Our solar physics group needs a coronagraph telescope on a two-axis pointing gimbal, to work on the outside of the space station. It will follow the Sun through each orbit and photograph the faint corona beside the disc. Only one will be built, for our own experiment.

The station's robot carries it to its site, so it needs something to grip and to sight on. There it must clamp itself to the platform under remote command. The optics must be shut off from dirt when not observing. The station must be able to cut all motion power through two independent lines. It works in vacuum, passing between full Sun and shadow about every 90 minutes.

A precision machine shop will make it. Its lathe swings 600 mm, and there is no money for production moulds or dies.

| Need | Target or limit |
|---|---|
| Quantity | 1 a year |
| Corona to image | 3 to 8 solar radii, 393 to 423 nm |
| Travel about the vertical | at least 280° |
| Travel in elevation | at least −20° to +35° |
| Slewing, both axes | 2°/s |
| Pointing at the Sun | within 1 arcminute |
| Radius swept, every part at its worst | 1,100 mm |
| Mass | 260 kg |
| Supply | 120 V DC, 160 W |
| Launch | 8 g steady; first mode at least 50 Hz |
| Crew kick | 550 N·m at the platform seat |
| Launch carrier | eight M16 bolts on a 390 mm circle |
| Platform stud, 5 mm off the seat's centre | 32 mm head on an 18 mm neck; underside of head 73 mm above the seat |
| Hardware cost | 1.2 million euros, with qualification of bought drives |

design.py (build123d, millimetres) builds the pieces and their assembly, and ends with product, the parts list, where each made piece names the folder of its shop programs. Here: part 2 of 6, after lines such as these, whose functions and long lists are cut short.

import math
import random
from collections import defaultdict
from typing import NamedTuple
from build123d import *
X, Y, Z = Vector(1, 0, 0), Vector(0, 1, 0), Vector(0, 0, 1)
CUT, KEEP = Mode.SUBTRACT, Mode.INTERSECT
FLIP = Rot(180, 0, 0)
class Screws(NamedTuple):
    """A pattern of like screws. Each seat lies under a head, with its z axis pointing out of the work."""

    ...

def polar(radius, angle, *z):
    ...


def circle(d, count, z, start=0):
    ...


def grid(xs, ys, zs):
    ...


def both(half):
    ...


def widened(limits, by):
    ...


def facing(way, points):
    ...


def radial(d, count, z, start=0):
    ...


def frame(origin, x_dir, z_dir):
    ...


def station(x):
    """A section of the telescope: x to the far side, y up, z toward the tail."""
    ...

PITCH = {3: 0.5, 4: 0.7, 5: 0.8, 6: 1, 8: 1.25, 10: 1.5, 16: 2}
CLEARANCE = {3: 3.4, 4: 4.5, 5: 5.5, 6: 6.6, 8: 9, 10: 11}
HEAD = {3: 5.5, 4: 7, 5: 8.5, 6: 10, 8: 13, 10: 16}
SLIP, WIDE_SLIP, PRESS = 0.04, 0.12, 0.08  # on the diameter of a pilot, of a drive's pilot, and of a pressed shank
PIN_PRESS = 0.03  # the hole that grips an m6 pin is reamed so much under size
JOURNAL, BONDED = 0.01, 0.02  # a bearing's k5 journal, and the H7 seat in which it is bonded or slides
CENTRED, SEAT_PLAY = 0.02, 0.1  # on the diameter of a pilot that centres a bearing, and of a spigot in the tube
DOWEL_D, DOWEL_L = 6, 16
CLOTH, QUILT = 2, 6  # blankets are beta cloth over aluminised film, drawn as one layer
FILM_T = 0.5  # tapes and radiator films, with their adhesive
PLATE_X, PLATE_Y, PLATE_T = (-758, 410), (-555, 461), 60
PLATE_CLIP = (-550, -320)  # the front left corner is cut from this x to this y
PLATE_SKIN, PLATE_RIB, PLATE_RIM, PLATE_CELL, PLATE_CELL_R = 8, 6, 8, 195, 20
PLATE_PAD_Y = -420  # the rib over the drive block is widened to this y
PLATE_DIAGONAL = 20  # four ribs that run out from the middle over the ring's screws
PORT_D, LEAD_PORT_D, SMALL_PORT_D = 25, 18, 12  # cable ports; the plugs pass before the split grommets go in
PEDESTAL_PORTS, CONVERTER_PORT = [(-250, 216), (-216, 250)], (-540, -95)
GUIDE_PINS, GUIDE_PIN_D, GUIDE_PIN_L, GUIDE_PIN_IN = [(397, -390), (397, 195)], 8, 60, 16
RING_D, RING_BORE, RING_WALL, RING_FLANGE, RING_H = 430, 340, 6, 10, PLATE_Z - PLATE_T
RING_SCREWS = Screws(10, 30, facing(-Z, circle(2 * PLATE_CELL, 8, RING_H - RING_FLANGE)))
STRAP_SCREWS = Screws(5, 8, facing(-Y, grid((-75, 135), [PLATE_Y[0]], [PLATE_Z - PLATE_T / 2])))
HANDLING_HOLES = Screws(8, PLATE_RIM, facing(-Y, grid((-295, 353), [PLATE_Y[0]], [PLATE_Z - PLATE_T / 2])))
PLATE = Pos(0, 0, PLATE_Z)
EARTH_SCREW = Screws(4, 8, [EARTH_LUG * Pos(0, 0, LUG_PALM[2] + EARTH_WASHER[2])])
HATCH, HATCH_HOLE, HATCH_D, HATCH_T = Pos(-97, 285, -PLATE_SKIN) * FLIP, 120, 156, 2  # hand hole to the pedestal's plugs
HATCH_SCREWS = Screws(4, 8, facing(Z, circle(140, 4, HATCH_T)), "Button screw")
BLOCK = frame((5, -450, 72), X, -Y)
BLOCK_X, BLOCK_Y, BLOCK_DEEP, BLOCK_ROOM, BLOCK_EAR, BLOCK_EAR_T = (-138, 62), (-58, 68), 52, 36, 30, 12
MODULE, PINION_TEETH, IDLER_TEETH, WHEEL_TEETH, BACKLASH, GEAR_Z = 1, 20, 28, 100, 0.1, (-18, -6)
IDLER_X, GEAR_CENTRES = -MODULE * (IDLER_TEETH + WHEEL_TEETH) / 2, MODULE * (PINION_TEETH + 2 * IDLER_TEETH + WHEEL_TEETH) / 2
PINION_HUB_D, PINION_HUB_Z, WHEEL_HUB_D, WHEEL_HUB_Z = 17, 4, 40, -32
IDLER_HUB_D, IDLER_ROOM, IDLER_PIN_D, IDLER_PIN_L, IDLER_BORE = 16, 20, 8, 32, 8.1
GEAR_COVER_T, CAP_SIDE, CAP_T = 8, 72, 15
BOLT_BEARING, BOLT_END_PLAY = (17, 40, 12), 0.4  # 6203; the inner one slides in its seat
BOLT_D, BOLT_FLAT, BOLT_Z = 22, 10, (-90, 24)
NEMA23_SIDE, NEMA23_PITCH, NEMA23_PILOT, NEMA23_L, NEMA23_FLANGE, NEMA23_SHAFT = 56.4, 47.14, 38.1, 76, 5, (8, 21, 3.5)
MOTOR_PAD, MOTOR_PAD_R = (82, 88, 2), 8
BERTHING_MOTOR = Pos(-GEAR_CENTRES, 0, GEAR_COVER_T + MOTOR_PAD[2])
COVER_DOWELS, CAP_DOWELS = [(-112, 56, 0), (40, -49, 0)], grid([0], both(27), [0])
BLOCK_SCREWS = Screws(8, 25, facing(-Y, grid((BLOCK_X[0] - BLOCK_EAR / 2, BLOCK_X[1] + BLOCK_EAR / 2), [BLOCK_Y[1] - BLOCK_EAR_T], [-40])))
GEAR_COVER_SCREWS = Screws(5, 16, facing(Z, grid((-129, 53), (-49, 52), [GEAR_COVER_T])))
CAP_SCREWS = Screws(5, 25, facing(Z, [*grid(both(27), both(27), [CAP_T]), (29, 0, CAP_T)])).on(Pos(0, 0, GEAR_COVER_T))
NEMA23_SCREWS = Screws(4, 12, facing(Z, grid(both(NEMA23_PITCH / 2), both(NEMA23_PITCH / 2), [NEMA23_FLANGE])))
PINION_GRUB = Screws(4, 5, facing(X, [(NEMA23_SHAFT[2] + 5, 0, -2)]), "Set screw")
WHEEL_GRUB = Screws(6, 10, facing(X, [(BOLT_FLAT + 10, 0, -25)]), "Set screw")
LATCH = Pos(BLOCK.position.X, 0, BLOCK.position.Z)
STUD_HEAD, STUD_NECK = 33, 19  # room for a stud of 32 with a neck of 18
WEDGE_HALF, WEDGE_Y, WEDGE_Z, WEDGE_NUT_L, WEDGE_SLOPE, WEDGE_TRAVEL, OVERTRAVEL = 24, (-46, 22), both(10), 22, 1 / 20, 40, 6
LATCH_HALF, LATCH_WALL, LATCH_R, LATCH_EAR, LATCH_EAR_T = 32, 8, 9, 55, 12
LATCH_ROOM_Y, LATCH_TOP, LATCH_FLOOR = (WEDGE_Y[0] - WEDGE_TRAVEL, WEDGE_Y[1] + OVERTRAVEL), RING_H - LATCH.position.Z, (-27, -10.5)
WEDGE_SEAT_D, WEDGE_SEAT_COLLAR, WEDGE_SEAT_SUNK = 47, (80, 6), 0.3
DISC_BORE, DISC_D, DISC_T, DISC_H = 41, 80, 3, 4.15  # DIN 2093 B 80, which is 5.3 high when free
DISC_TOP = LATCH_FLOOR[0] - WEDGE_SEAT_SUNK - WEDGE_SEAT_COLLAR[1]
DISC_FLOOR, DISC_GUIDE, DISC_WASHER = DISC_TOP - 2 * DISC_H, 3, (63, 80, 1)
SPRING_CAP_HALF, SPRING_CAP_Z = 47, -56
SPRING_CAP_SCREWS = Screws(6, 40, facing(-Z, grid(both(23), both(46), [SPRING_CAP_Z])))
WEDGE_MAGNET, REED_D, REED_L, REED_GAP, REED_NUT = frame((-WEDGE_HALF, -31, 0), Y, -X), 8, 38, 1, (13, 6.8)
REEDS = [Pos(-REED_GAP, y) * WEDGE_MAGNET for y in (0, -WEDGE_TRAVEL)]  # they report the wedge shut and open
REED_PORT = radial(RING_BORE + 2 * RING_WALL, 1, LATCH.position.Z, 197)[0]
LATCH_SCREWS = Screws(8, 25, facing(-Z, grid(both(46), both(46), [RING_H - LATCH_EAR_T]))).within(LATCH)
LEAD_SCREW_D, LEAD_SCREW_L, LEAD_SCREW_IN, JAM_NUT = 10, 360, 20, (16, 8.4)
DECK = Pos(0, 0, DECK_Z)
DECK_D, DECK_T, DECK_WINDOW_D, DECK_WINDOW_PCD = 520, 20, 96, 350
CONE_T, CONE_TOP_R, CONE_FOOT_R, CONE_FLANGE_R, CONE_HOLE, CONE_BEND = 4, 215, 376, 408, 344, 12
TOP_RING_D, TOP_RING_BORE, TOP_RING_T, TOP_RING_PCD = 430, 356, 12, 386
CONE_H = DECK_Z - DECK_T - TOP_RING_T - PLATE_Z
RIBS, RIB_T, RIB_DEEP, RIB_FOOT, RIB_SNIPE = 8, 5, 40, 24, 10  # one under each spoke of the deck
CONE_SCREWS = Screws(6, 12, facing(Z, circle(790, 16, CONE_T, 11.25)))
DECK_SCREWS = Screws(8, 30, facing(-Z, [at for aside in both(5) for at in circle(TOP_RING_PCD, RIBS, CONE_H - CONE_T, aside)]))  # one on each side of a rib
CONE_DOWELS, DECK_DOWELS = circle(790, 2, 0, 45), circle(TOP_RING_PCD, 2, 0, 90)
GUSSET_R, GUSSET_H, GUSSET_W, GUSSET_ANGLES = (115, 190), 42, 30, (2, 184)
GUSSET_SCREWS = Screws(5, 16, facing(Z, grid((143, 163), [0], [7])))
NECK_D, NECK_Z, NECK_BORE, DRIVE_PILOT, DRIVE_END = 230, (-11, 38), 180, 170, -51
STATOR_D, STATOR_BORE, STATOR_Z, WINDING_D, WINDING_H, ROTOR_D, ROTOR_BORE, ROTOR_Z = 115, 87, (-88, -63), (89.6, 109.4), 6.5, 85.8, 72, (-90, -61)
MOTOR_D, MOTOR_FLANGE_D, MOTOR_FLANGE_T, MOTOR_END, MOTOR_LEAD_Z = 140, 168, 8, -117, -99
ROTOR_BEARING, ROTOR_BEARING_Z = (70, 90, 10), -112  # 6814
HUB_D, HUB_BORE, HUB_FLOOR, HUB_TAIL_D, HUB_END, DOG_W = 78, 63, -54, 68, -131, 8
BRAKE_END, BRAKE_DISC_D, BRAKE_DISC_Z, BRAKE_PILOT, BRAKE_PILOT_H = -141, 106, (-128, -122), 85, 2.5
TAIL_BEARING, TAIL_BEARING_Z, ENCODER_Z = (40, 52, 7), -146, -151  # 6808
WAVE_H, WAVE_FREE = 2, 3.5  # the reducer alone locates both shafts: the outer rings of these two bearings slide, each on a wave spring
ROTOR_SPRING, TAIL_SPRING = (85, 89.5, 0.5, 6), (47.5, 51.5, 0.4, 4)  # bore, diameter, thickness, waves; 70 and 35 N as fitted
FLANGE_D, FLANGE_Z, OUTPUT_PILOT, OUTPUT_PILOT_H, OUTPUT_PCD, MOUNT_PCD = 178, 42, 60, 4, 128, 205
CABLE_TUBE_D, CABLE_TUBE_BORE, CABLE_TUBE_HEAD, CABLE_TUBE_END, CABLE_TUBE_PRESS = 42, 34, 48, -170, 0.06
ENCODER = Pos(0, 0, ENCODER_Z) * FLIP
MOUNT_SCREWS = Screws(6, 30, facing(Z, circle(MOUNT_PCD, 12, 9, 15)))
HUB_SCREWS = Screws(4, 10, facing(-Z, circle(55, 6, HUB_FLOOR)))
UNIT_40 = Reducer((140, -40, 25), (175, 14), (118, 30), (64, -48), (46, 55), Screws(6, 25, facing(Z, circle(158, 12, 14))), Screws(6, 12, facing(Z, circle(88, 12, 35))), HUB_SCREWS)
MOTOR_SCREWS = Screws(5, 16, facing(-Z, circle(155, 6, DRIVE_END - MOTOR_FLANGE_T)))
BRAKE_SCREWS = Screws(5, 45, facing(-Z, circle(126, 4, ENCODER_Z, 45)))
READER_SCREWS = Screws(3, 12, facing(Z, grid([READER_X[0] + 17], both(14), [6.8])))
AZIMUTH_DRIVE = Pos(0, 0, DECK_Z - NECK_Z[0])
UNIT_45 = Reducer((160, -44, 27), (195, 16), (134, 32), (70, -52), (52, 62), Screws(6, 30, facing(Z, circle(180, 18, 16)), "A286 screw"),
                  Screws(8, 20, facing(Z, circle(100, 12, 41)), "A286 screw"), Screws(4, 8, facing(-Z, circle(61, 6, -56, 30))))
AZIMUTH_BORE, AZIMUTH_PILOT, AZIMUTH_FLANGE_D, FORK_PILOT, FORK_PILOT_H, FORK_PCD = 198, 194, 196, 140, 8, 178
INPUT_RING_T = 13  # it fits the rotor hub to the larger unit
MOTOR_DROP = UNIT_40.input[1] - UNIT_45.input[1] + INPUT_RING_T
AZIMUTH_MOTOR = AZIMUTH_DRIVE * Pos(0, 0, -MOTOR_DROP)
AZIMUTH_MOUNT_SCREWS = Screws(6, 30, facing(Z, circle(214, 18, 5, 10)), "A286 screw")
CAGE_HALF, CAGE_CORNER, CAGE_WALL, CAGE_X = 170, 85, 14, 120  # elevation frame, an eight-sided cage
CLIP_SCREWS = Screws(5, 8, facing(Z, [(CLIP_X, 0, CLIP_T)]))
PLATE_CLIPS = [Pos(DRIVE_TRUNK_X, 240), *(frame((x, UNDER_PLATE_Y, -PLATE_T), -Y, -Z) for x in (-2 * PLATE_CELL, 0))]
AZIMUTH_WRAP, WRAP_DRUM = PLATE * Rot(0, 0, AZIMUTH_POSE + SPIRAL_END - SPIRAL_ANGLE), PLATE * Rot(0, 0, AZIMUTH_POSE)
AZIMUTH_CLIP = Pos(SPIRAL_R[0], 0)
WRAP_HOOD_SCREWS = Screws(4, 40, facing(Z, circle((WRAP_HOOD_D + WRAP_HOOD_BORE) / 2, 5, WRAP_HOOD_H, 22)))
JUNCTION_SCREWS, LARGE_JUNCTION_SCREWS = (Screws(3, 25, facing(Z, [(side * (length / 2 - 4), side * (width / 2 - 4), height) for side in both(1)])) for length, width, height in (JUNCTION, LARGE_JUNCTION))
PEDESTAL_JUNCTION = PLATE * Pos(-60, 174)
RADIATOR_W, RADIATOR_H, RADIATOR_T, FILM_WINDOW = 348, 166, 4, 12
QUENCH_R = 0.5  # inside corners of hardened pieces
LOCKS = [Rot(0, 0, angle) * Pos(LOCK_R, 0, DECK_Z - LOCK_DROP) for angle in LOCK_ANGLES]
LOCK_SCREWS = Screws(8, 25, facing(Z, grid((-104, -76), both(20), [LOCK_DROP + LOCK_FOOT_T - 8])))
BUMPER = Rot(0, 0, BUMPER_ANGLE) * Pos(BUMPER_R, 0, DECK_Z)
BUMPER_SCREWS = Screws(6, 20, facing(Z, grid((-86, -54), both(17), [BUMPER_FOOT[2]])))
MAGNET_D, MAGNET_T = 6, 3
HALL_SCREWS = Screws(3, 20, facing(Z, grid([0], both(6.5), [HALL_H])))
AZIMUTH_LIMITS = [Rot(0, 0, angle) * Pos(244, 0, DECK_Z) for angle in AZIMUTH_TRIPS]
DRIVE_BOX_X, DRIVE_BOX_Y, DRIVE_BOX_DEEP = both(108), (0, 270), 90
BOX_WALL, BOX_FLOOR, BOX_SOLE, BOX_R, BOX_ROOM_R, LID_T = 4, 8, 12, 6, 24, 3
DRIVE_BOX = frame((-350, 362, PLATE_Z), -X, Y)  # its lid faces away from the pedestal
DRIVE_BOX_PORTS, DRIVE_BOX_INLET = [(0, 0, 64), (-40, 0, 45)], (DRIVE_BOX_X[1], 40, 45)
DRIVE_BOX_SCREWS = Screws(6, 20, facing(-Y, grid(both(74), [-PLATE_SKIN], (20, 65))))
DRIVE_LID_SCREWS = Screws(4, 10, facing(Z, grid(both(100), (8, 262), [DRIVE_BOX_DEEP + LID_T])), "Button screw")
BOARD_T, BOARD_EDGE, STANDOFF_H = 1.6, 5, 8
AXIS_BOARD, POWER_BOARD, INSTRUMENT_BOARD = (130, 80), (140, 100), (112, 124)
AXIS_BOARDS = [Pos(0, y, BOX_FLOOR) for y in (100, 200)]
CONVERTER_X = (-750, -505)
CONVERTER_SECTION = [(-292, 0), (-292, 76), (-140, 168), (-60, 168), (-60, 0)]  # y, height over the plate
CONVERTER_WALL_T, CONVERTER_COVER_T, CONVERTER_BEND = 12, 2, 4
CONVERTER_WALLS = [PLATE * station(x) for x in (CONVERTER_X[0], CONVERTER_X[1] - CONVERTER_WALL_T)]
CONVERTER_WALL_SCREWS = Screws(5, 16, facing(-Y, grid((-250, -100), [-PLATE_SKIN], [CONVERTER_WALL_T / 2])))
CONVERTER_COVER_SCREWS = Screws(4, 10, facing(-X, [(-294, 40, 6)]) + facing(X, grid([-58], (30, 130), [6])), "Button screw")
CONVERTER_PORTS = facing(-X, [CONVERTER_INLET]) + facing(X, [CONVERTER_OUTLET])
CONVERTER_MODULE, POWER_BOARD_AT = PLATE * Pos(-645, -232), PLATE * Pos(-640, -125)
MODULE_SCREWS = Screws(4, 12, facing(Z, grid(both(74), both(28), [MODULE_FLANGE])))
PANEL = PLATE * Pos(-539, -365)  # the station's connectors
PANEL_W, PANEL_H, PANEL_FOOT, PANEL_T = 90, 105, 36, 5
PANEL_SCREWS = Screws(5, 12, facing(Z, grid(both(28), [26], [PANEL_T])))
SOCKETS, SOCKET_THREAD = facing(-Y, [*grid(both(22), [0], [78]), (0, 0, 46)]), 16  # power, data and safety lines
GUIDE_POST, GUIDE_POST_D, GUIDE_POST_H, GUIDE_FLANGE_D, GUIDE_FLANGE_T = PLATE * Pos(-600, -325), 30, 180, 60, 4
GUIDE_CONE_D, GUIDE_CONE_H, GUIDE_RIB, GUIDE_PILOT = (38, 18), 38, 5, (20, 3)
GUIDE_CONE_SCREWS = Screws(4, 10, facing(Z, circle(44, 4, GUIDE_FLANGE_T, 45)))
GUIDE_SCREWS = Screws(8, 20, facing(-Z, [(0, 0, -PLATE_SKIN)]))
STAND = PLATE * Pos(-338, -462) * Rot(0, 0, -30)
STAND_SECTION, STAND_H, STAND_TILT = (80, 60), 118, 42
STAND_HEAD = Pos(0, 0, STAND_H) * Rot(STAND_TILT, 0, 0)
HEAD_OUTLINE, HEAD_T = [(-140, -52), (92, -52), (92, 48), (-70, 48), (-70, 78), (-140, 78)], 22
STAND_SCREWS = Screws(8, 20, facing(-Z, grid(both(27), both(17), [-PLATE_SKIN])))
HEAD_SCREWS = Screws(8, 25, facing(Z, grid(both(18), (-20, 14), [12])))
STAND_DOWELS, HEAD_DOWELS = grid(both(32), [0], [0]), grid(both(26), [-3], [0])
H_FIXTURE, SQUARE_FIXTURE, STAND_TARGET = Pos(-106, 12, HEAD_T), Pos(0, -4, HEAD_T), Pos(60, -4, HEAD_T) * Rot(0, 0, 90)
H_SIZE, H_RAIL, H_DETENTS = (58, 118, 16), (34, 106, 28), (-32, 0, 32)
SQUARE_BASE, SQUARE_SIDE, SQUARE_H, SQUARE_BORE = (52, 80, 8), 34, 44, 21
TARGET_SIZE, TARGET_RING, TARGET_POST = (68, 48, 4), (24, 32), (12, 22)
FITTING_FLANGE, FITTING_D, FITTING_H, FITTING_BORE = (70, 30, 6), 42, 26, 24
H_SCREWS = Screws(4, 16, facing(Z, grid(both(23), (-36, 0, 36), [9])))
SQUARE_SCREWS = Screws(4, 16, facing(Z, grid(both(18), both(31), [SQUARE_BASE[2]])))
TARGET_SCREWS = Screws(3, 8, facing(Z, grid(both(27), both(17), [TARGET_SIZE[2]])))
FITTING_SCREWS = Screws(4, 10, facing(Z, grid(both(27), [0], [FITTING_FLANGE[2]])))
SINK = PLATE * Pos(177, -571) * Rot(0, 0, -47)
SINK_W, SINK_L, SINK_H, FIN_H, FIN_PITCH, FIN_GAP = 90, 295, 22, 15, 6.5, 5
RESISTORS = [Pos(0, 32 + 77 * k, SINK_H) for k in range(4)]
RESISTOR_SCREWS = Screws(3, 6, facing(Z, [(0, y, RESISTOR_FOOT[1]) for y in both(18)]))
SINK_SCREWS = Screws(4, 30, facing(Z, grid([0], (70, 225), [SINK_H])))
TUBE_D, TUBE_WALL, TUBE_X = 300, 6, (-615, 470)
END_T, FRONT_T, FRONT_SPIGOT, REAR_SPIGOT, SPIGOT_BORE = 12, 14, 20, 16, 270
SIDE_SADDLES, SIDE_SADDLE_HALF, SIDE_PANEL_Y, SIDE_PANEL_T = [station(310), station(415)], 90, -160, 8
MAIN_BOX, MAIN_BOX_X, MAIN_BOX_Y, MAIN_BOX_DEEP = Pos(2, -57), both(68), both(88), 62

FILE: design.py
MAIN_LID_SCREWS = Screws(4, 10, facing(Z, grid(both(60), both(80), [MAIN_BOX_DEEP + LID_T])), "Button screw")
INSTRUMENT_BOARD_AT, MAIN_BOX_HEATER = Pos(0, -10, BOX_FLOOR), frame((MAIN_BOX_X[1] - BOX_WALL, -26, 46), Y, -X)
COSY_H, TAPE_SIZE, STRAP_L, STRAP_W = MAIN_BOX_DEEP + 6, (100, 90, FILM_T), 122, 34
COOLER_BOX = Pos(0, 108)
COOLER_BOX_OUTLINE, COOLER_BOX_LOW = [(-66, -60, 2), (86, -60, 2), (86, 56, 2), (54, 56, 9), (54, 90, 2), (-66, 90, 2)], 47
COOLER_BOX_CROWN = ((-66, 54), (-60, 56), 62)
CROWN_STRIP, CROWN_FILM, FILM_SEAM = 24, 46, 1  # widths of the tapes that lie side by side on it
COOLER_BOX_ROOM = ((-60, 48), (-55, 50), 58)
LEDGE_FILM, LEDGE_FILMS = (78, 29, FILM_T), [Pos(-6, 73, COOLER_BOX_LOW), Pos(70, 8, COOLER_BOX_LOW) * Rot(0, 0, 90)]
COOLER_BOX_SCREWS, FLUTE_W = Screws(5, 30, facing(Z, [(-52, 76, 22), (40, 76, 22), (73, -46, 22)])), 12
CONTROLLER, CONTROLLER_SIZE = COOLER_BOX * Pos(-6, 12), (84, 60, 30)
CONTROLLER_SCREWS = Screws(3, 12, facing(-Z, grid(both(30), [0], [-SIDE_PANEL_T])))
TAIL_X = TUBE_X[1] + END_T
TAIL = station(TAIL_X)
TAIL_RADIATOR_X, TAIL_RADIATOR_HALF, TAIL_RADIATOR_Z = (-14, 172), 140, 160
STRUT_Y, STRUT_T, STRUT_LOW, STRUT_REACH, STRUT_W = 92, 10, 48, 124, 12
STRUTS = [frame((TAIL_X, side * STRUT_Y + STRUT_T / 2, 0), X, -Y) for side in both(1)]
STRUT_SCREWS = Screws(4, 20, facing(-X, grid([-END_T], (62, 82), [STRUT_T / 2])))
TAIL_RADIATOR_SCREWS = Screws(4, 10, facing(Y, grid((STRUT_W / 2, STRUT_REACH - 14), [TAIL_RADIATOR_Z + RADIATOR_T], [STRUT_T / 2])), "Button screw")
TAIL_RADIATOR = Pos(TAIL_X, 0, TAIL_RADIATOR_Z)
VENT, VENT_D, VENT_L, VENT_BORE = Pos(0, -66), 64, 60, 20
VENT_FILTER_D, VENT_FILTER_Z = 38, (3, 6)  # lets the air out, and no light or dust in
VENT_SCREWS = Screws(4, 20, facing(-Z, grid(both(25), [0], [-END_T])))
TRIM, TRIM_SIZE = frame((510, 226, -112), X, -Y), (108, 62, 16)  # so far to the side, it passes outside the bumper
TRIM_ARM_T, TRIM_ARM_Y, TRIM_ARM_Z, TRIM_PAD_X, TRIM_PAD_Z = 5, 56, (-78, -38), (498, 560), -134
TRIM_SCREWS = Screws(6, 20, facing(-Z, [(40, -2, -TRIM_ARM_T), (-3, -11, -TRIM_ARM_T)]))
TRIM_ARM_SCREWS = Screws(6, 16, facing(X, grid([TAIL_X + TRIM_ARM_T], (70, 110), [sum(TRIM_ARM_Z) / 2])))

# Blankets of the telescope; angles run from the far side over the top
TUBE_BLANKET_X, LAP_X, LAP_ANGLES, PATCH_X, PATCH_ANGLES = (-518, -236), (-518, -266), (20, 150), (-334, -266), (158, 193)
LAP_T, PATCH_T, SADDLE_NOTCH = 10, 4, (-458, (66, 114))
TUBE_BUTTONS = [(-488, 188), (-418, 160), (-400, 214), (-300, 216)]
UPPER_COLLAR, LOWER_COLLAR = [(-56, 154), (-130, 152), (-156, 84), (-152, 40)], [(-166, -54), (-166, -92), (-116, -150.5), (116, -150.5), (156, -60)]
COLLAR_X = (-612, -520)
COLLAR_BUTTONS = [(UPPER_COLLAR[1:3], 0.7, -576), (LOWER_COLLAR[:2], 0.6, -571)]  # panel, how far along it, x
NOSE_FLAP, NOSE_FLAPS = [(-26, 2), (-26, -6), (0, -30), (26, -10), (26, 2)], [Pos(x, y, LOWER_COLLAR[2][1] - CLOTH / 2) for x, y in ((-536, -90), (-606, 10))]
NOSE_CONE_ROWS = [(0, -164, 171, -171, 171, 3), (14, -164, 171, -171, 171, 3), (80, -162, 164, -160, 168, 2.4), (144, -157, 157, -157, 158, 2)]
WAIST_X = 297
WAIST_ROWS = [(0, -172, 216, -162, 200, 3.2), (14, -172, 215, -162, 200, 3.2), (100, -171, 190, -164, 196, 2.9), (WAIST_X - CAGE_X, -170.5, 170.5, -171, 167, 2.8)]
AFT_ROWS = [(0, -216, 172, -162, 200, 3.2), (14, -216, 172, -162, 199, 3.2), (105, -214, 166, -158, 178, 3.1), (165, -212, 156, -154, 156, 2.6), (TAIL_X - WAIST_X, -211, 152, -152, 152, 2.4)]
AFT_EDGE = -90
TAIL_BAND_X, TAIL_BAND_ANGLES = (432, TAIL_X), (132, 228)
RADIATOR_BLANKET_X, RADIATOR_BUTTONS = (16, 170), grid([158], (-120, -30, 90), [0])
BLANKET_TAB, BOX_TAB, LEG_TAB = (60, 48, CLOTH), Pos(-12, -140, -SIDE_PANEL_T) * Rot(0, 0, 14) * FLIP, Pos(104, -386, CLOTH) * Rot(0, 0, 84)
LAP_BUTTON, WAIST_BUTTON = (-504, 140), facing((-0.28, -0.71, -0.64), [(246.5, -170, -130)])[0]
MAST_BUTTONS = facing((0.77, -0.63, 0.09), [(76.8, -83.8, 135)]) + facing((0.2, -0.97, 0.16), [(57, -90.7, 165)])
MAST_SEAMS = [[(33, -71, 245), (38, -85, 215), (42, -91, 187), (54, -97, 115), (64, -98, 48), (68, -97, 10)], [(38, -84, 215), (56, -85, 203), (77, -80, 180), (86, -50, 160), (86, 30, 140)]]
LACED_SEAMS = [[(170, -180, -71), (191, -179, -86), (235, -181, -111), (278, -182, -129)], [(-550, -168, -55), (-550, -168, -84), (-550, -165, -96), (-556, -122, -146)]]  # waist, collar
CORD, CORD_L = Pos(440, -164, -150), 26  # the loose corner blanket hangs here by its lacing cord
CORNER_FOLDS = [(-46, -4.5), (-12, 0), (14, 0), (40, -3.5)]
CORNER_OUTLINE = [(6, 0), (-6, 0), (-40, -32), (-32, -108), (10, -122), (32, -106), (16, -76), (22, -52), (18, -8)]
CORNER_LINING = [(-2, -76), (14, -60), (42, -60), (20, -98)]
LACING = [[(-645, -191, 78), (-668, -191, 106), (-628, -191, 110), (-634, -191, 78)], [(-700, -194, -45), (-676, -200, -84), (-700, -200, -120), (-722, -200, -147)],
          [(-668, -194, -48), (-664, -200, -96), (-700, -200, -92), (-732, -200, -84)], [(296, -226, 60), (246, -226, 66), (240, -226, 94), (280, -226, 90), (262, -228, 66)],
          [(292, -227, 32), (258, -230, 4), (232, -224, 24), (207, -214, 14)], [(421, -200, -149), (412, -204, -176), (396, -204, -188), (388, -200, -212)],
          [(458, -200, 118), (480, -202, 92), (505, -200, 52)]]  # loose ends of cord at the sensor hoods, the waist and the boxes


# ---------------------------------------------------------------- Features; each works on the part being built


def block(x, y, z, radius=0, mode=Mode.ADD, plane=Plane.XY):
    """A box between three pairs of limits, its upright edges rounded."""
    prism([(x[0], y[0]), (x[1], y[0]), (x[1], y[1]), (x[0], y[1])], z, radius, mode, plane)


def slab(size, radius=0):
    """A box of length, width and height that stands on the origin."""
    block(both(size[0] / 2), both(size[1] / 2), (0, size[2]), radius)


def outline(corners, radius=0, plane=Plane.XY):
    """A polygon with rounded corners; a corner (x, y, r) has a radius of its own."""
    with BuildSketch(plane) as sketch:
        with BuildLine():
            Polyline(*[corner[:2] for corner in corners], close=True)
        make_face()
        for x, y, *own in corners:
            if r := (own[0] if own else radius):
                fillet(sketch.vertices().sort_by_distance((x, y, 0))[0], r)
    return sketch.sketch


def prism(corners, z, radius=0, mode=Mode.ADD, plane=Plane.XY):
    extrude(outline(corners, radius, plane.offset(z[0])), z[1] - z[0], dir=plane.z_dir, mode=mode)


def disc(d, z, at=(0, 0), mode=Mode.ADD):
    with Locations((*at, sum(z) / 2)):
        Cylinder(d / 2, abs(z[1] - z[0]), mode=mode)


def turned(*corners, mode=Mode.ADD):
    """A body about z through corners (diameter, z); a third number chamfers the corner, or rounds it if negative."""
    with BuildSketch(Plane.XZ) as section:
        with BuildLine():
            Polyline(*[(corner[0] / 2, corner[1]) for corner in corners], close=True)
        make_face()
        for d, z, *edge in corners:
            if edge:
                (chamfer if edge[0] > 0 else fillet)(section.vertices().sort_by_distance((d / 2, z, 0))[0], abs(edge[0]))
    revolve(section.sketch, Axis.Z, mode=mode)


def sleeve(bore, d, z, mode=Mode.ADD):
    turned((bore, z[0]), (d, z[0]), (d, z[1]), (bore, z[1]), mode=mode)


def holes(seats, d, depth):
    with Locations(*seats):
        Cylinder(d / 2, depth, align=(Align.CENTER, Align.CENTER, Align.MAX), mode=CUT)


def clearance(screws, sunk=0):
    """Clearance holes for the screws, counterbored over their seats by sunk."""
    holes(screws.seats, CLEARANCE[screws.size], screws.length)
    if sunk:
        holes([seat * Pos(0, 0, sunk) for seat in screws.seats], HEAD[screws.size] + 1, sunk)


def tapped(screws, beyond=0):
    """Tapped holes for the screws, with room for the tap's lead; beyond carries them through a wall."""
    above = 6 if screws.kind == "Set screw" else 0
    holes([seat * Pos(0, 0, above) for seat in screws.seats], screws.size, above + screws.length + (beyond or 3.5 * PITCH[screws.size]))


def lead_in(seat, d, size=0.8):
    with Locations(seat):
        Cone(d / 2, d / 2 + size, size, align=(Align.CENTER, Align.CENTER, Align.MAX), mode=CUT)


def dowel_holes(at, places, pressed=False, depth=DOWEL_L / 2 + 2):
    """Holes for dowels in the face that at looks out of."""
    holes([at * Pos(place) for place in places], DOWEL_D - PIN_PRESS * pressed, depth)


def strip(path, thickness, bend):
    """The corners of a sheet's section along its middle line, bent with that inner radius."""
    points = [Vector(point) for point in path]
    ways = [(b - a).normalized() for a, b in zip(points, points[1:])]
    sides = {1: [], -1: []}
    for point, before, after in zip(points, ways[:1] + ways, ways + ways[-1:]):
        mitre = Z.cross(before + after) * (thickness / 2 / (1 + before.dot(after)))
        turn = before.cross(after).Z
        for side, corners in sides.items():
            corner = point + mitre * side
            corners.append((corner.X, corner.Y, 0 if abs(turn) < 1e-9 else bend + thickness * (turn * side < 0)))
    return sides[-1] + sides[1][::-1]


def folded(path, z, thickness=CLOTH, bend=4, plane=Plane.XY):
    prism(strip(path, thickness, bend), z, plane=plane)


def wrapped(radius, thickness, angles, z, mode=Mode.ADD):
    """Part of a cylinder's wall about z."""
    corners = [(radius, z[0]), (radius + thickness, z[0]), (radius + thickness, z[1]), (radius, z[1])]
    revolve(outline(corners, plane=Plane.XZ.rotated((0, 0, angles[0]))), Axis.Z, angles[1] - angles[0], mode=mode)


def between(rows, z):
    """The row at height z, on curves that pass through all rows without overshooting."""
    rates = [[(v - u) / (b[0] - a[0]) for u, v in zip(a, b)] for a, b in zip(rows, rows[1:])]
    slopes = [rates[0], *([2 * p * q / (p + q) if p * q > 0 else 0 for p, q in zip(a, b)] for a, b in zip(rates, rates[1:])), rates[-1]]
    k = sum(z > row[0] for row in rows[1:-1])
    step = rows[k + 1][0] - rows[k][0]
    t = (z - rows[k][0]) / step
    return [(1 + 2 * t) * (1 - t) ** 2 * a + t * (1 - t) ** 2 * step * p + t * t * (3 - 2 * t) * b + t * t * (t - 1) * step * q
            for a, b, p, q in zip(rows[k], rows[k + 1], slopes[k], slopes[k + 1])]


def drape(rows, folds, depth, grow=0):
    """The room inside a draped blanket, through rows (z, x0, x1, y0, y1, fullness). Its folds deepen toward the wide end."""
    low, high = rows[0][0], rows[-1][0]

    def point(z, angle):
        _, x0, x1, y0, y1, n = between(rows, z)
        c, s, up = math.cos(angle), math.sin(angle), (z - low) / (high - low)
        radius = (abs(2 * c / (x1 - x0)) ** n + abs(2 * s / (y1 - y0)) ** n) ** (-1 / n)
        radius += depth * (1 - up) * (1 + math.sin(folds * angle + 1.5 * math.sin(3 * angle) + up)) / 2
        return Vector((x0 + x1) / 2 + radius * c, (y0 + y1) / 2 + radius * s, z)

    def grown(z, angle):
        here = point(z, angle)
        normal = (point(z, angle + 1e-4) - here).cross(point(z + 0.01, angle) - here).normalized()
        return here + Vector(normal.X, normal.Y) * (grow / (1 - normal.Z**2))

    levels, around = 20, 72
    sections = [[grown(low + (high - low) * i / levels, math.tau * k / around) for k in range(around)] for i in range(levels + 1)]
    return Solid.make_loft([Wire([Edge.make_spline(points, periodic=True, parameters=list(range(around + 1)))]) for points in sections])


def draped(shape):
    add(drape(*shape, grow=CLOTH))
    add(drape(*shape), mode=CUT)


def toothed(teeth):
    """Involute teeth of 20 degrees, one of them on the x axis."""
    pitch_r = MODULE * teeth / 2
    base_r, root_r, tip_r = pitch_r * math.cos(math.radians(20)), pitch_r - 1.25 * MODULE, pitch_r + MODULE
    involute = lambda r: math.tan(math.acos(min(base_r / r, 1))) - math.acos(min(base_r / r, 1))
    half = lambda r: math.degrees((math.pi * MODULE / 2 - BACKLASH) / (2 * pitch_r) + involute(pitch_r) - involute(r))
    radii, step = (root_r, pitch_r, tip_r), 360 / teeth
    with BuildSketch(Plane.XY.offset(GEAR_Z[0])) as section:
        with BuildLine():
            for k in range(teeth):
                rise = ThreePointArc(*[polar(r, k * step - half(r)) for r in radii])
                fall = ThreePointArc(*[polar(r, k * step + half(r)) for r in radii])
                Line(rise @ 1, fall @ 1)
                Line(fall @ 0, polar(root_r, (k + 1) * step - half(root_r)))
        make_face()
    extrude(section.sketch, GEAR_Z[1] - GEAR_Z[0], dir=Z)


def board_screws(size):
    """The screws of a board whose stand-offs stand on z = 0."""
    return Screws(3, 6, facing(Z, grid(both(size[0] / 2 - BOARD_EDGE), both(size[1] / 2 - BOARD_EDGE), [STANDOFF_H + BOARD_T])))


def standoffs(size):
    return Screws(3, 6, [seat * Pos(0, 0, -STANDOFF_H - BOARD_T) for seat in board_screws(size).seats])


def seats(bearing):
    """The journal, the seat and the width that a bearing needs."""
    return (bearing[0] + JOURNAL, bearing[1] + BONDED, bearing[2])


# ---------------------------------------------------------------- Base


def make_adapter_plate():
    (left, right), (front, back) = PLATE_X, PLATE_Y
    edge = PLATE_RIM - PLATE_RIB / 2
    ribs_x = [left + edge, *(PLATE_CELL * k for k in range(-3, 2)), right - edge]
    ribs_y = [front + edge, *(PLATE_CELL * k for k in range(-2, 2)), back - edge]
    with BuildPart() as plate:
        prism([(PLATE_CLIP[0], front), (right, front), (right, back), (left, back), (left, PLATE_CLIP[1])], (-PLATE_T, 0), 6)
        cells = []
        for i, x in enumerate(zip(ribs_x, ribs_x[1:])):
            for j, y in enumerate(zip(ribs_y, ribs_y[1:])):
                (x0, x1), (y0, y1) = widened(x, -PLATE_RIB / 2), widened(y, -PLATE_RIB / 2)
                y1 = PLATE_PAD_Y if j == 0 and 0 in x else y1
                first = [(x0, y0 + 72), (x0 + 64, y0)] if (i, j) == (0, 1) else [(x0, y0 + 46), (x0 + 40, y0)] if (i, j) == (1, 0) else [(x0, y0)]
                if 0 in x and 0 in y:
                    near, far, aside = PLATE_RIB / 2, PLATE_CELL - PLATE_RIB / 2, PLATE_DIAGONAL / math.sqrt(2)
                    half = [(near + aside, near), (far, near), (far, far - aside)]
                    for corners in (half, [corner[::-1] for corner in half]):
                        cells += outline([(math.copysign(u, sum(x)), math.copysign(v, sum(y))) for u, v in corners], PLATE_CELL_R, Plane.XY.offset(-PLATE_T)).faces()
                elif (i, j) != (0, 0):
                    cells += outline([*first, (x1, y0), (x1, y1), (x0, y1)], PLATE_CELL_R, Plane.XY.offset(-PLATE_T)).faces()
        extrude(cells, PLATE_T - PLATE_SKIN, dir=Z, mode=CUT)
        for screws in (RING_SCREWS, STRAP_SCREWS, HANDLING_HOLES, BLOCK_SCREWS.on(BLOCK), LATCH_SCREWS.on(LATCH), CONE_SCREWS.on(PLATE), WRAP_HOOD_SCREWS.on(AZIMUTH_WRAP),
                       SINK_SCREWS.on(SINK), PANEL_SCREWS.on(PANEL), MODULE_SCREWS.on(CONVERTER_MODULE), EARTH_SCREW.on(PLATE), HATCH_SCREWS.on(PLATE * HATCH)):
            tapped(screws.within(PLATE))
        for screws in (JUNCTION_SCREWS.on(PEDESTAL_JUNCTION), CLIP_SCREWS.on(AZIMUTH_WRAP * AZIMUTH_CLIP), standoffs(POWER_BOARD).on(POWER_BOARD_AT)):
            tapped(screws.within(PLATE), beyond=4)
        tapped(CLIP_SCREWS.on(*PLATE_CLIPS), beyond=4)
        holes([HATCH], HATCH_HOLE, PLATE_SKIN)
        dowel_holes(PLATE.inverse() * STAND, STAND_DOWELS)
        dowel_holes(Pos(), CONE_DOWELS, pressed=True)
        for screws in (DRIVE_BOX_SCREWS.on(DRIVE_BOX), STAND_SCREWS.on(STAND), GUIDE_SCREWS.on(GUIDE_POST), CONVERTER_WALL_SCREWS.on(*CONVERTER_WALLS)):
            clearance(screws.within(PLATE))
        ports = [*PEDESTAL_PORTS, CONVERTER_PORT, *((PLATE.inverse() * DRIVE_BOX * Pos(port)).position for port in DRIVE_BOX_PORTS)]
        holes(facing(Z, ports), PORT_D, PLATE_SKIN)
        holes(facing(-Z, [(*pin, -PLATE_T) for pin in GUIDE_PINS]), GUIDE_PIN_D - PIN_PRESS, GUIDE_PIN_IN + 2)
    return plate.part


def make_plate_hatch():
    with BuildPart() as hatch:
        disc(HATCH_D, (0, HATCH_T))
        clearance(HATCH_SCREWS)
    return hatch.part


def make_berthing_ring():
    waist = RING_BORE + 2 * RING_WALL
    with BuildPart() as ring:
        turned((RING_BORE, 0), (RING_D, 0, 1), (RING_D, RING_FLANGE), (waist, RING_FLANGE), (waist, RING_H - RING_FLANGE), (RING_D, RING_H - RING_FLANGE), (RING_D, RING_H, 1), (RING_BORE, RING_H))
        clearance(RING_SCREWS)
        holes(facing(-Z, circle(2 * PLATE_CELL, 8, 0)), 17.5, RING_FLANGE)  # for the M16 separation bolts of the launch carrier; on the station the latch alone holds
        holes([LATCH * Pos(0, -RING_D / 2) * Rot(90, 0, 0)], LEAD_SCREW_D + 4, RING_D / 2)
        holes([REED_PORT], LEAD_PORT_D, 2 * RING_WALL)
    return ring.part


def make_latch_housing():
    length = (LATCH_ROOM_Y[0] - LATCH_WALL, LATCH_EAR)
    with BuildPart() as housing:
        block(both(LATCH_HALF), length, (LATCH_FLOOR[0], LATCH_TOP), LATCH_R)
        block([x - LATCH.position.X for x in both(LATCH_EAR)], length, (LATCH_TOP - LATCH_EAR_T, LATCH_TOP), LATCH_R)
        block(both(WEDGE_HALF + 0.2), LATCH_ROOM_Y, (LATCH_FLOOR[1], LATCH_TOP), LATCH_R, CUT)
        disc(WEDGE_SEAT_D, LATCH_FLOOR, mode=CUT)
        lead_in(Pos(0, 0, LATCH_FLOOR[0]) * FLIP, WEDGE_SEAT_D)
        holes(facing(-Y, [(0, length[0], 0)]), LEAD_SCREW_D + 2, LATCH_WALL)
        holes([reed * Pos(0, 0, LATCH_WALL) for reed in REEDS], REED_D, 2 * LATCH_WALL)
        clearance(LATCH_SCREWS)
        tapped(SPRING_CAP_SCREWS)
    return housing.part


def make_wedge_seat():
    shank, guide, end = WEDGE_SEAT_D - WIDE_SLIP, DISC_BORE - 0.6, DISC_FLOOR - DISC_GUIDE
    collar, stop = WEDGE_SEAT_COLLAR[0], DISC_TOP + WEDGE_SEAT_COLLAR[1]
    with BuildPart() as seat:
        turned((STUD_HEAD, end, 1), (guide, end, 0.5), (guide, DISC_TOP, -QUENCH_R), (collar, DISC_TOP), (collar, stop), (shank, stop, -QUENCH_R), (shank, WEDGE_Z[0], 0.5), (STUD_HEAD, WEDGE_Z[0], 0.5))
    return seat.part


def make_spring_cap():
    quarter = [(SPRING_CAP_HALF, 14), (LATCH_HALF, 38), (LATCH_HALF, LATCH_EAR)]
    side = [(x, -y) for x, y in quarter[::-1]] + quarter
    with BuildPart() as cap:
        prism(side + [(-x, -y) for x, y in side], (SPRING_CAP_Z, LATCH_FLOOR[0]), LATCH_R)
        disc(DISC_D + 0.8, (DISC_FLOOR - DISC_WASHER[2], LATCH_FLOOR[0]), mode=CUT)
        disc(DISC_BORE, (DISC_FLOOR - DISC_GUIDE - 1, DISC_FLOOR), mode=CUT)
        disc(STUD_HEAD, (SPRING_CAP_Z, DISC_FLOOR), mode=CUT)
        lead_in(Pos(0, 0, SPRING_CAP_Z) * FLIP, STUD_HEAD, 2)
        clearance(SPRING_CAP_SCREWS)
    return cap.part


def make_berthing_wedge():
    """Nut and fork in one, silvered against cold welding. Its faces and its lead screw, which locks itself, run in vacuum grease with molybdenum disulphide.
    At a friction of 0.1 the clamp of 7.8 kN takes 2 kN of push, and 0.33 of the 0.66 N m that the motor gives at 0.7 A."""
    (back, tip), (sole, top) = WEDGE_Y, WEDGE_Z
    nut = back + WEDGE_NUT_L
    with BuildPart() as wedge:
        block(both(WEDGE_HALF), WEDGE_Y, WEDGE_Z, LATCH_R + 1)
        prism([(nut, top, 0), (nut, (tip - nut) * WEDGE_SLOPE, 4), (tip, 0, 0), (tip, top, 0)], both(WEDGE_HALF), mode=CUT, plane=Plane.YZ)
        block(both(STUD_NECK / 2), (nut, 2 * tip), WEDGE_Z, 4, CUT)
        holes(facing(-Y, [(0, back, 0)]), LEAD_SCREW_D, WEDGE_NUT_L)
        holes([WEDGE_MAGNET], MAGNET_D + 0.1, MAGNET_T)
    return wedge.part


def make_drive_block():
    (left, right), (low, top) = BLOCK_X, BLOCK_Y
    ear = top - BLOCK_EAR_T
    with BuildPart() as case:
        prism([(left, low, 6), (right, low, 6), (right, ear, 8), (right + BLOCK_EAR, ear), (right + BLOCK_EAR, top), (left - BLOCK_EAR, top), (left - BLOCK_EAR, ear), (left, ear, 8)], (-BLOCK_DEEP, 0))
        disc(MODULE * (WHEEL_TEETH + 6), (-BLOCK_ROOM, 0), mode=CUT)
        block((left + 14, -WHEEL_HUB_D / 2), both(36), (-IDLER_ROOM, 0), 14, CUT)
        holes([Pos(IDLER_X, 0)], IDLER_PIN_D - PIN_PRESS, IDLER_PIN_L + 3)
        disc(BOLT_BEARING[1] + BONDED, (-BLOCK_ROOM - BOLT_BEARING[2] - BOLT_END_PLAY, -BLOCK_ROOM), mode=CUT)
        disc(BOLT_BEARING[1] - 5, (-BLOCK_DEEP, 0), mode=CUT)
        lead_in(Pos(0, 0, -BLOCK_ROOM), BOLT_BEARING[1] + BONDED, 0.5)
        clearance(BLOCK_SCREWS)
        tapped(GEAR_COVER_SCREWS)
        dowel_holes(Pos(), COVER_DOWELS, pressed=True)
    return case.part

def make_gear_cover():
    with BuildPart() as cover:
        block(BLOCK_X, (BLOCK_Y[0], BLOCK_Y[1] - 2), (0, GEAR_COVER_T), 6)
        disc(BOLT_BEARING[1] - 5, (0, GEAR_COVER_T), mode=CUT)
        block(both(MOTOR_PAD[0] / 2), both(MOTOR_PAD[1] / 2), (-MOTOR_PAD[2], 0), MOTOR_PAD_R, plane=Plane(BERTHING_MOTOR))
        holes([BERTHING_MOTOR], NEMA23_PILOT + 0.1, GEAR_COVER_T + MOTOR_PAD[2])  # NEMA 23 flange
        clearance(GEAR_COVER_SCREWS)
        tapped(CAP_SCREWS)
        dowel_holes(Pos(0, 0, GEAR_COVER_T), COVER_DOWELS)
        dowel_holes(Pos(0, 0, GEAR_COVER_T), CAP_DOWELS, pressed=True)
        tapped(NEMA23_SCREWS.on(BERTHING_MOTOR))
    return cover.part


def make_bearing_cap():
    with BuildPart() as cap:
        slab((CAP_SIDE, CAP_SIDE, CAP_T), 5)
        disc(BOLT_BEARING[1] + BONDED, (0, BOLT_BEARING[2]), mode=CUT)
        disc(BOLT_BEARING[1] - 3, (0, CAP_T), mode=CUT)
        lead_in(FLIP, BOLT_BEARING[1] + BONDED, 0.5)
        clearance(CAP_SCREWS.within(Pos(0, 0, GEAR_COVER_T)))
        dowel_holes(FLIP, CAP_DOWELS, depth=CAP_T)
    return cap.part


def make_berthing_bolt():
    journal, seat = BOLT_BEARING[0] + JOURNAL, BOLT_D - SLIP
    with BuildPart() as bolt:
        turned((0, BOLT_Z[0]), (journal, BOLT_Z[0], 1), (journal, -BLOCK_ROOM), (seat, -BLOCK_ROOM, 0.5), (seat, GEAR_COVER_T, 0.5), (journal, GEAR_COVER_T), (journal, BOLT_Z[1], 1), (0, BOLT_Z[1]))
        block((BOLT_FLAT, BOLT_D), both(BOLT_D), (WHEEL_HUB_Z, GEAR_Z[0]), mode=CUT)
        holes([Pos(0, 0, BOLT_Z[0]) * FLIP], LEAD_SCREW_D, LEAD_SCREW_IN + 6)
        holes([Pos(0, 0, BOLT_Z[1])], 8, 16)  # M8, for the hand crank
    return bolt.part


def make_berthing_wheel():
    with BuildPart() as wheel:
        toothed(WHEEL_TEETH)
        disc(WHEEL_HUB_D, (WHEEL_HUB_Z, GEAR_Z[0]))
        disc(BOLT_D, (WHEEL_HUB_Z, GEAR_Z[1]), mode=CUT)
        tapped(WHEEL_GRUB)
    return wheel.part


def make_berthing_idler():
    hub = (-IDLER_ROOM, -BOLT_END_PLAY)
    with BuildPart() as idler:
        toothed(IDLER_TEETH)
        disc(IDLER_HUB_D, hub)
        disc(IDLER_BORE, hub, mode=CUT)
    return idler.part


def make_berthing_pinion():
    with BuildPart() as pinion:
        toothed(PINION_TEETH)
        disc(PINION_HUB_D, (GEAR_Z[1], PINION_HUB_Z))
        disc(NEMA23_SHAFT[0], (GEAR_Z[0], PINION_HUB_Z), mode=CUT)
        tapped(PINION_GRUB)
    return pinion.part


def cone_line():
    return [(CONE_HOLE / 2, CONE_H - CONE_T / 2), (CONE_TOP_R, CONE_H - CONE_T / 2), (CONE_FOOT_R, CONE_T / 2), (CONE_FLANGE_R, CONE_T / 2)]


def make_pedestal_cone():  # spun, since a forged ring this wide won't swing in the lathe
    with BuildPart() as cone:
        revolve(outline(strip(cone_line(), CONE_T, CONE_BEND), plane=Plane.XZ), Axis.Z)
        clearance(CONE_SCREWS)
        clearance(DECK_SCREWS)
        dowel_holes(Pos(0, 0, CONE_T), CONE_DOWELS)
    return cone.part


def make_pedestal_rib():
    """Welded to the cone's wall and under its flat; the corner is sniped for the bend."""
    (high, top, _), (r1, z1, _) = strip(cone_line(), CONE_T, CONE_BEND)[1:3]
    low, snipe = (high + (r1 - high) * (z - top) / (z1 - top) for z in (RIB_FOOT, top - RIB_SNIPE))
    with BuildPart() as rib:
        prism([(low, RIB_FOOT, 0), (snipe, top - RIB_SNIPE, 0), (high - RIB_SNIPE, top, 0), (TOP_RING_BORE / 2, top, 0), (low - RIB_DEEP, RIB_FOOT, 3)], (0, RIB_T))
    return rib.part


def make_pedestal_ring():
    """Backs the cone's flat. It is faced, drilled and reamed after welding, from the cone's foot, and so sets the azimuth axis within 0.3."""
    top = CONE_H + TOP_RING_T
    with BuildPart() as ring:
        sleeve(TOP_RING_BORE, TOP_RING_D, (CONE_H, top))
        clearance(DECK_SCREWS)
        dowel_holes(Pos(0, 0, top), DECK_DOWELS, pressed=True, depth=TOP_RING_T)
    return ring.part


def make_pedestal_deck():
    with BuildPart() as deck:
        turned((AZIMUTH_PILOT, -DECK_T), (DECK_D, -DECK_T), (DECK_D, 0), (AZIMUTH_PILOT, 0, 0.8))
        holes(facing(Z, circle(DECK_WINDOW_PCD, RIBS, 0, 180 / RIBS)), DECK_WINDOW_D, DECK_T)
        dowel_holes(Pos(0, 0, -DECK_T) * FLIP, DECK_DOWELS, depth=DECK_T)
        for screws in (AZIMUTH_MOUNT_SCREWS.on(AZIMUTH_DRIVE), DECK_SCREWS.on(PLATE)):
            tapped(screws.within(DECK), beyond=8)
        for screws in (LOCK_SCREWS.on(*LOCKS), BUMPER_SCREWS.on(BUMPER), HALL_SCREWS.on(*AZIMUTH_LIMITS)):
            tapped(screws.within(DECK))
        tapped(GUSSET_SCREWS.on(*(Rot(0, 0, angle) for angle in GUSSET_ANGLES)))
    return deck.part


def make_neck_gusset():
    inner, outer = GUSSET_R
    with BuildPart() as gusset:
        prism([(inner, 0), (outer, 0), (outer, 4), (inner + 18, GUSSET_H), (inner, GUSSET_H)], both(GUSSET_W / 2), plane=Plane.XZ)
        clearance(GUSSET_SCREWS, sunk=GUSSET_H)
    return gusset.part


def open_box(x, y, deep, sole=BOX_WALL):
    block(x, y, (0, deep), BOX_R)
    block(widened(x, -BOX_WALL), (y[0] + sole, y[1] - BOX_WALL), (BOX_FLOOR, deep), BOX_ROOM_R, CUT)


def make_drive_box():
    with BuildPart() as box:
        open_box(DRIVE_BOX_X, DRIVE_BOX_Y, DRIVE_BOX_DEEP, BOX_SOLE)
        holes(facing(-Y, DRIVE_BOX_PORTS), PORT_D, BOX_SOLE)
        holes(facing(X, [DRIVE_BOX_INLET]), PORT_D, 2 * BOX_WALL)
        tapped(DRIVE_BOX_SCREWS)
        tapped(DRIVE_LID_SCREWS)
        tapped(standoffs(AXIS_BOARD).on(*AXIS_BOARDS), beyond=4)
    return box.part


def lid(x, y, screws, deep):
    with BuildPart() as sheet:
        block(x, y, (0, LID_T), BOX_R)
        clearance(screws.within(Pos(0, 0, deep)))
    return sheet.part


def make_drive_box_lid():
    return lid(DRIVE_BOX_X, DRIVE_BOX_Y, DRIVE_LID_SCREWS, DRIVE_BOX_DEEP)


def bare_board(size):
    with BuildPart() as board:
        slab((*size, BOARD_T))
        holes(board_screws(size).within(Pos(0, 0, STANDOFF_H)).seats, 3.2, BOARD_T)
    return board.part


def make_axis_board():
    return bare_board(AXIS_BOARD)


def make_power_board():
    return bare_board(POWER_BOARD)


def make_instrument_board():
    return bare_board(INSTRUMENT_BOARD)


def make_converter_wall():
    with BuildPart() as wall:
        prism(CONVERTER_SECTION, (0, CONVERTER_WALL_T), CONVERTER_BEND + 2)
        tapped(CONVERTER_WALL_SCREWS)
        tapped(CONVERTER_COVER_SCREWS)
    return wall.part


def make_converter_cover():
    middle = [corner[:2] for corner in strip(CONVERTER_SECTION, CONVERTER_COVER_T, 0)[len(CONVERTER_SECTION):]]
    with BuildPart() as cover:
        folded(middle, (0, CONVERTER_X[1] - CONVERTER_X[0]), CONVERTER_COVER_T, CONVERTER_BEND)
        clearance(CONVERTER_COVER_SCREWS.on(*CONVERTER_WALLS).within(CONVERTER_WALLS[0]))
        holes(CONVERTER_PORTS, PORT_D, CONVERTER_COVER_T)
    return cover.part


def make_connector_panel():
    half = PANEL_T / 2
    with BuildPart() as panel:
        folded([(PANEL_FOOT, half), (half, half), (half, PANEL_H)], both(PANEL_W / 2), PANEL_T, PANEL_T + 1, Plane.YZ)
        clearance(PANEL_SCREWS)
        holes(SOCKETS, SOCKET_THREAD + 0.4, PANEL_T)  # M12 panel sockets, IEC 61076-2
    return panel.part


def make_guide_post():
    top, neck, (pilot, deep) = GUIDE_POST_H, GUIDE_POST_H - GUIDE_FLANGE_T, GUIDE_PILOT
    with BuildPart() as post:
        turned((0, 0), (GUIDE_POST_D, 0, 1), (GUIDE_POST_D, neck - 30), (GUIDE_FLANGE_D, neck), (GUIDE_FLANGE_D, top), (pilot, top, 0.5), (pilot, top - deep - 1), (0, top - deep - 1))
        tapped(GUIDE_SCREWS)
        tapped(GUIDE_CONE_SCREWS.on(Pos(0, 0, top)))
    return post.part


def make_guide_cone():
    """Four tapered ribs on a flange."""
    (root, tip), pilot, deep = GUIDE_CONE_D, GUIDE_PILOT[0] - SEAT_PLAY, GUIDE_PILOT[1]
    with BuildPart() as guide:
        turned((0, -deep), (pilot, -deep, 0.5), (pilot, 0), (GUIDE_FLANGE_D, 0), (GUIDE_FLANGE_D, GUIDE_FLANGE_T), (root, GUIDE_FLANGE_T), (tip, GUIDE_CONE_H), (0, GUIDE_CONE_H))
        for angle in range(0, 360, 90):
            block((GUIDE_RIB / 2, root), (GUIDE_RIB / 2, root), (GUIDE_FLANGE_T, GUIDE_CONE_H), 4.5, CUT, Plane.XY.rotated((0, 0, angle)))
        clearance(GUIDE_CONE_SCREWS)
    return guide.part


def make_fixture_post():
    half = STAND_SECTION[1] / 2
    rise = half * math.tan(math.radians(STAND_TILT))
    with BuildPart() as post:
        prism([(-half, 0), (half, 0), (half, STAND_H + rise), (-half, STAND_H - rise)], both(STAND_SECTION[0] / 2), plane=Plane.YZ)
        tapped(STAND_SCREWS)
        tapped(HEAD_SCREWS.on(STAND_HEAD))
        dowel_holes(FLIP, STAND_DOWELS, pressed=True)
        dowel_holes(STAND_HEAD, HEAD_DOWELS, pressed=True)
    return post.part


def make_fixture_head():
    with BuildPart() as head:
        prism(HEAD_OUTLINE, (0, HEAD_T), 11)
        block((-68, -32), (-42, 38), (6, HEAD_T), 9, CUT)
        clearance(HEAD_SCREWS, sunk=HEAD_T)
        dowel_holes(Rot(0, 180, 0), HEAD_DOWELS)
        for screws in (H_SCREWS.on(H_FIXTURE), SQUARE_SCREWS.on(SQUARE_FIXTURE), TARGET_SCREWS.on(STAND_TARGET)):
            tapped(screws)
    return head.part


def make_rail_fixture():
    with BuildPart() as fixture:
        slab(H_SIZE, 8)
        slab(H_RAIL, 5)
        for x in both(7):
            block((x - 2.5, x + 2.5), both(H_RAIL[1] / 2), (H_RAIL[2] - 3, H_RAIL[2]), mode=CUT)
            holes(facing(Z, grid([x], H_DETENTS, [H_RAIL[2]])), 3.5, 6)
        clearance(H_SCREWS, sunk=H_SIZE[2])
    return fixture.part


def make_square_fixture():
    with BuildPart() as fixture:
        slab(SQUARE_BASE, 4)
        slab((SQUARE_SIDE + 8, SQUARE_SIDE + 8, SQUARE_H / 2), 4)
        slab((SQUARE_SIDE, SQUARE_SIDE, SQUARE_H), 4)
        disc(SQUARE_BORE, (SQUARE_BASE[2], SQUARE_H), mode=CUT)
        clearance(SQUARE_SCREWS)
    return fixture.part


def make_target():
    length, width, thickness = TARGET_SIZE
    with BuildPart() as target:
        slab(TARGET_SIZE, 4)
        holes(facing(Z, grid(both(length / 2 + 2), [0], [thickness])), 22, thickness)
        holes(facing(Z, grid([0], both(width / 2 + 35), [thickness])), 80, thickness)
        disc(TARGET_RING[1], (0, thickness + 2))
        disc(TARGET_RING[0], (thickness, thickness + 2), mode=CUT)
        disc(TARGET_POST[0], (0, TARGET_POST[1]))
        clearance(TARGET_SCREWS)
    return target.part


def make_round_fixture():
    with BuildPart() as fixture:
        slab(FITTING_FLANGE, 13)
        turned((0, 0), (FITTING_D, 0), (FITTING_D, FITTING_H - 10), (FITTING_D - 7, FITTING_H - 10), (FITTING_D - 7, FITTING_H), (FITTING_BORE, FITTING_H, 1), (FITTING_BORE, 10), (0, 10))
        disc(11, (0, FITTING_H - 4))
        clearance(FITTING_SCREWS)
    return fixture.part


def make_heat_sink():
    with BuildPart() as sink:
        block(both(SINK_W / 2), (0, SINK_L), (0, SINK_H))
        with Locations(*[(side * (FIN_PITCH * k + 1.75), SINK_L / 2, FIN_H / 2) for side in both(1) for k in range(1, 7)]):
            Box(FIN_GAP, SINK_L, FIN_H, mode=CUT)
        clearance(SINK_SCREWS)
        tapped(RESISTOR_SCREWS.on(*RESISTORS))
    return sink.part


# ---------------------------------------------------------------- Actuator


def make_drive_housing():
    pilot, seat = DRIVE_PILOT - WIDE_SLIP, UNIT_40.body[0]
    with BuildPart() as housing:
        turned((seat, DRIVE_END, 0.5), (pilot, DRIVE_END, 1), (pilot, NECK_Z[0]), (NECK_D, NECK_Z[0]), (NECK_D, NECK_Z[1], 1), (NECK_BORE, NECK_Z[1], 1), (NECK_BORE, 0), (seat, 0, 1))
        clearance(MOUNT_SCREWS, sunk=NECK_Z[1])
        tapped(UNIT_40.flange_screws)
        tapped(MOTOR_SCREWS)
    return housing.part


def make_azimuth_housing():
    pilot, end, (seat, bottom, _) = AZIMUTH_PILOT - WIDE_SLIP, DRIVE_END - MOTOR_DROP, UNIT_45.body
    with BuildPart() as housing:
        turned((MOTOR_D, end, 0.5), (pilot, end, 1), (pilot, NECK_Z[0]), (NECK_D, NECK_Z[0]), (NECK_D, NECK_Z[1], 1), (AZIMUTH_BORE, NECK_Z[1], 1), (AZIMUTH_BORE, 0), (seat, 0, 1),
               (seat, bottom - 4), (MOTOR_D, bottom - 4))
        clearance(AZIMUTH_MOUNT_SCREWS, sunk=NECK_Z[1])
        tapped(UNIT_45.flange_screws)
        tapped(MOTOR_SCREWS.on(AZIMUTH_MOTOR).within(AZIMUTH_DRIVE))
    return housing.part


def make_input_ring():
    (recess, face), bore, pilot = UNIT_45.input, UNIT_40.shaft[0], UNIT_40.input[0] - CENTRED
    low, middle, top = face - INPUT_RING_T, face - INPUT_RING_T / 2, face + 4
    with BuildPart() as ring:
        turned((bore, low), (pilot, low, 0.8), (pilot, middle), (HUB_D, middle), (HUB_D, top, 0.5), (recess, top, 0.5), (recess, face), (bore, face))
        clearance(UNIT_45.input_screws, sunk=INPUT_RING_T)
        tapped(HUB_SCREWS.on(AZIMUTH_MOTOR).within(AZIMUTH_DRIVE), beyond=INPUT_RING_T)
    return ring.part


def make_motor_housing():
    pilot, top, flange = MOTOR_D - SLIP, DRIVE_END + 5, DRIVE_END - MOTOR_FLANGE_T
    bond, room = STATOR_D + 0.05, WINDING_D[1] + 2
    _, seat, width = seats(ROTOR_BEARING)
    floor, mouth = ROTOR_BEARING_Z - WAVE_H, ROTOR_BEARING_Z + width - 1
    with BuildPart() as housing:
        turned((BRAKE_PILOT, MOTOR_END, 0.3), (MOTOR_D, MOTOR_END, 1), (MOTOR_D, flange), (MOTOR_FLANGE_D, flange), (MOTOR_FLANGE_D, DRIVE_END), (pilot, DRIVE_END), (pilot, top, 1), (bond, top, 1),
               (bond, STATOR_Z[0]), (room, STATOR_Z[0]), (room, mouth), (seat, mouth, 0.5), (seat, floor), (BRAKE_PILOT, floor))
        holes(radial(MOTOR_D, 1, MOTOR_LEAD_Z, 90), 7, 16)
        clearance(MOTOR_SCREWS)
        tapped(BRAKE_SCREWS)
    return housing.part


def make_rotor_hub():
    (recess, face), bore = UNIT_40.input, UNIT_40.shaft[0]
    top, bond = face + 4, ROTOR_BORE - SLIP
    journal, _, width = seats(ROTOR_BEARING)
    with BuildPart() as hub:
        turned((HUB_BORE, HUB_END), (HUB_TAIL_D, HUB_END, 0.5), (HUB_TAIL_D, MOTOR_END), (journal, MOTOR_END, 0.5), (journal, ROTOR_BEARING_Z + width), (bond, ROTOR_BEARING_Z + width),
               (bond, ROTOR_Z[1]), (HUB_D, ROTOR_Z[1]), (HUB_D, top, 0.5), (recess, top, 0.5), (recess, face), (bore, face), (bore, HUB_FLOOR), (HUB_BORE, HUB_FLOOR))
        block(both(HUB_D), both(DOG_W / 2), (HUB_END, BRAKE_DISC_Z[1] + 1), mode=CUT)  # for the brake disc's dogs
        clearance(HUB_SCREWS)
    return hub.part


def make_encoder_plate():
    seat, floor, bore = seats(TAIL_BEARING)[1], TAIL_BEARING_Z - WAVE_H, TAIL_SPRING[0] - 0.5
    pilot, top = BRAKE_PILOT - CENTRED, BRAKE_END + BRAKE_PILOT_H
    with BuildPart() as plate:
        turned((bore, ENCODER_Z + 1), (86, ENCODER_Z + 1), (86, ENCODER_Z), (MOTOR_D, ENCODER_Z, 0.5), (MOTOR_D, BRAKE_END, 0.5), (pilot, BRAKE_END), (pilot, top, 0.5),
               (seat, top, 0.5), (seat, floor), (bore, floor))
        clearance(BRAKE_SCREWS)
        tapped(READER_SCREWS.on(ENCODER), beyond=6)
    return plate.part


def output_flange(reducer, d, pilot, pilot_h, screws, dowel_places):
    """A recess centres it on the reducer's output, and its skirt makes a labyrinth with the neck."""
    (body, _, body_top), (output, face) = reducer.body, reducer.output
    recess, lip, skirt, top, hollow = output + CENTRED, body_top + 1, face - 8, FLANGE_Z + pilot_h, reducer.shaft[1] + 5
    with BuildPart() as flange:
        turned((CABLE_TUBE_D, face + 2), (hollow, face + 2), (hollow, face), (recess, face), (recess, lip, 0.5), (body + 4, lip), (body + 4, skirt), (d, skirt, 0.5), (d, FLANGE_Z, 0.5),
               (pilot, FLANGE_Z), (pilot, top, 1), (CABLE_TUBE_HEAD + 1, top), (CABLE_TUBE_HEAD + 1, FLANGE_Z + 1), (CABLE_TUBE_D, FLANGE_Z + 1, 0.5))
        clearance(reducer.output_screws, sunk=10)
        tapped(screws.on(Pos(0, 0, FLANGE_Z)), beyond=10)
        dowel_holes(Pos(0, 0, FLANGE_Z), dowel_places, pressed=True)
    return flange.part
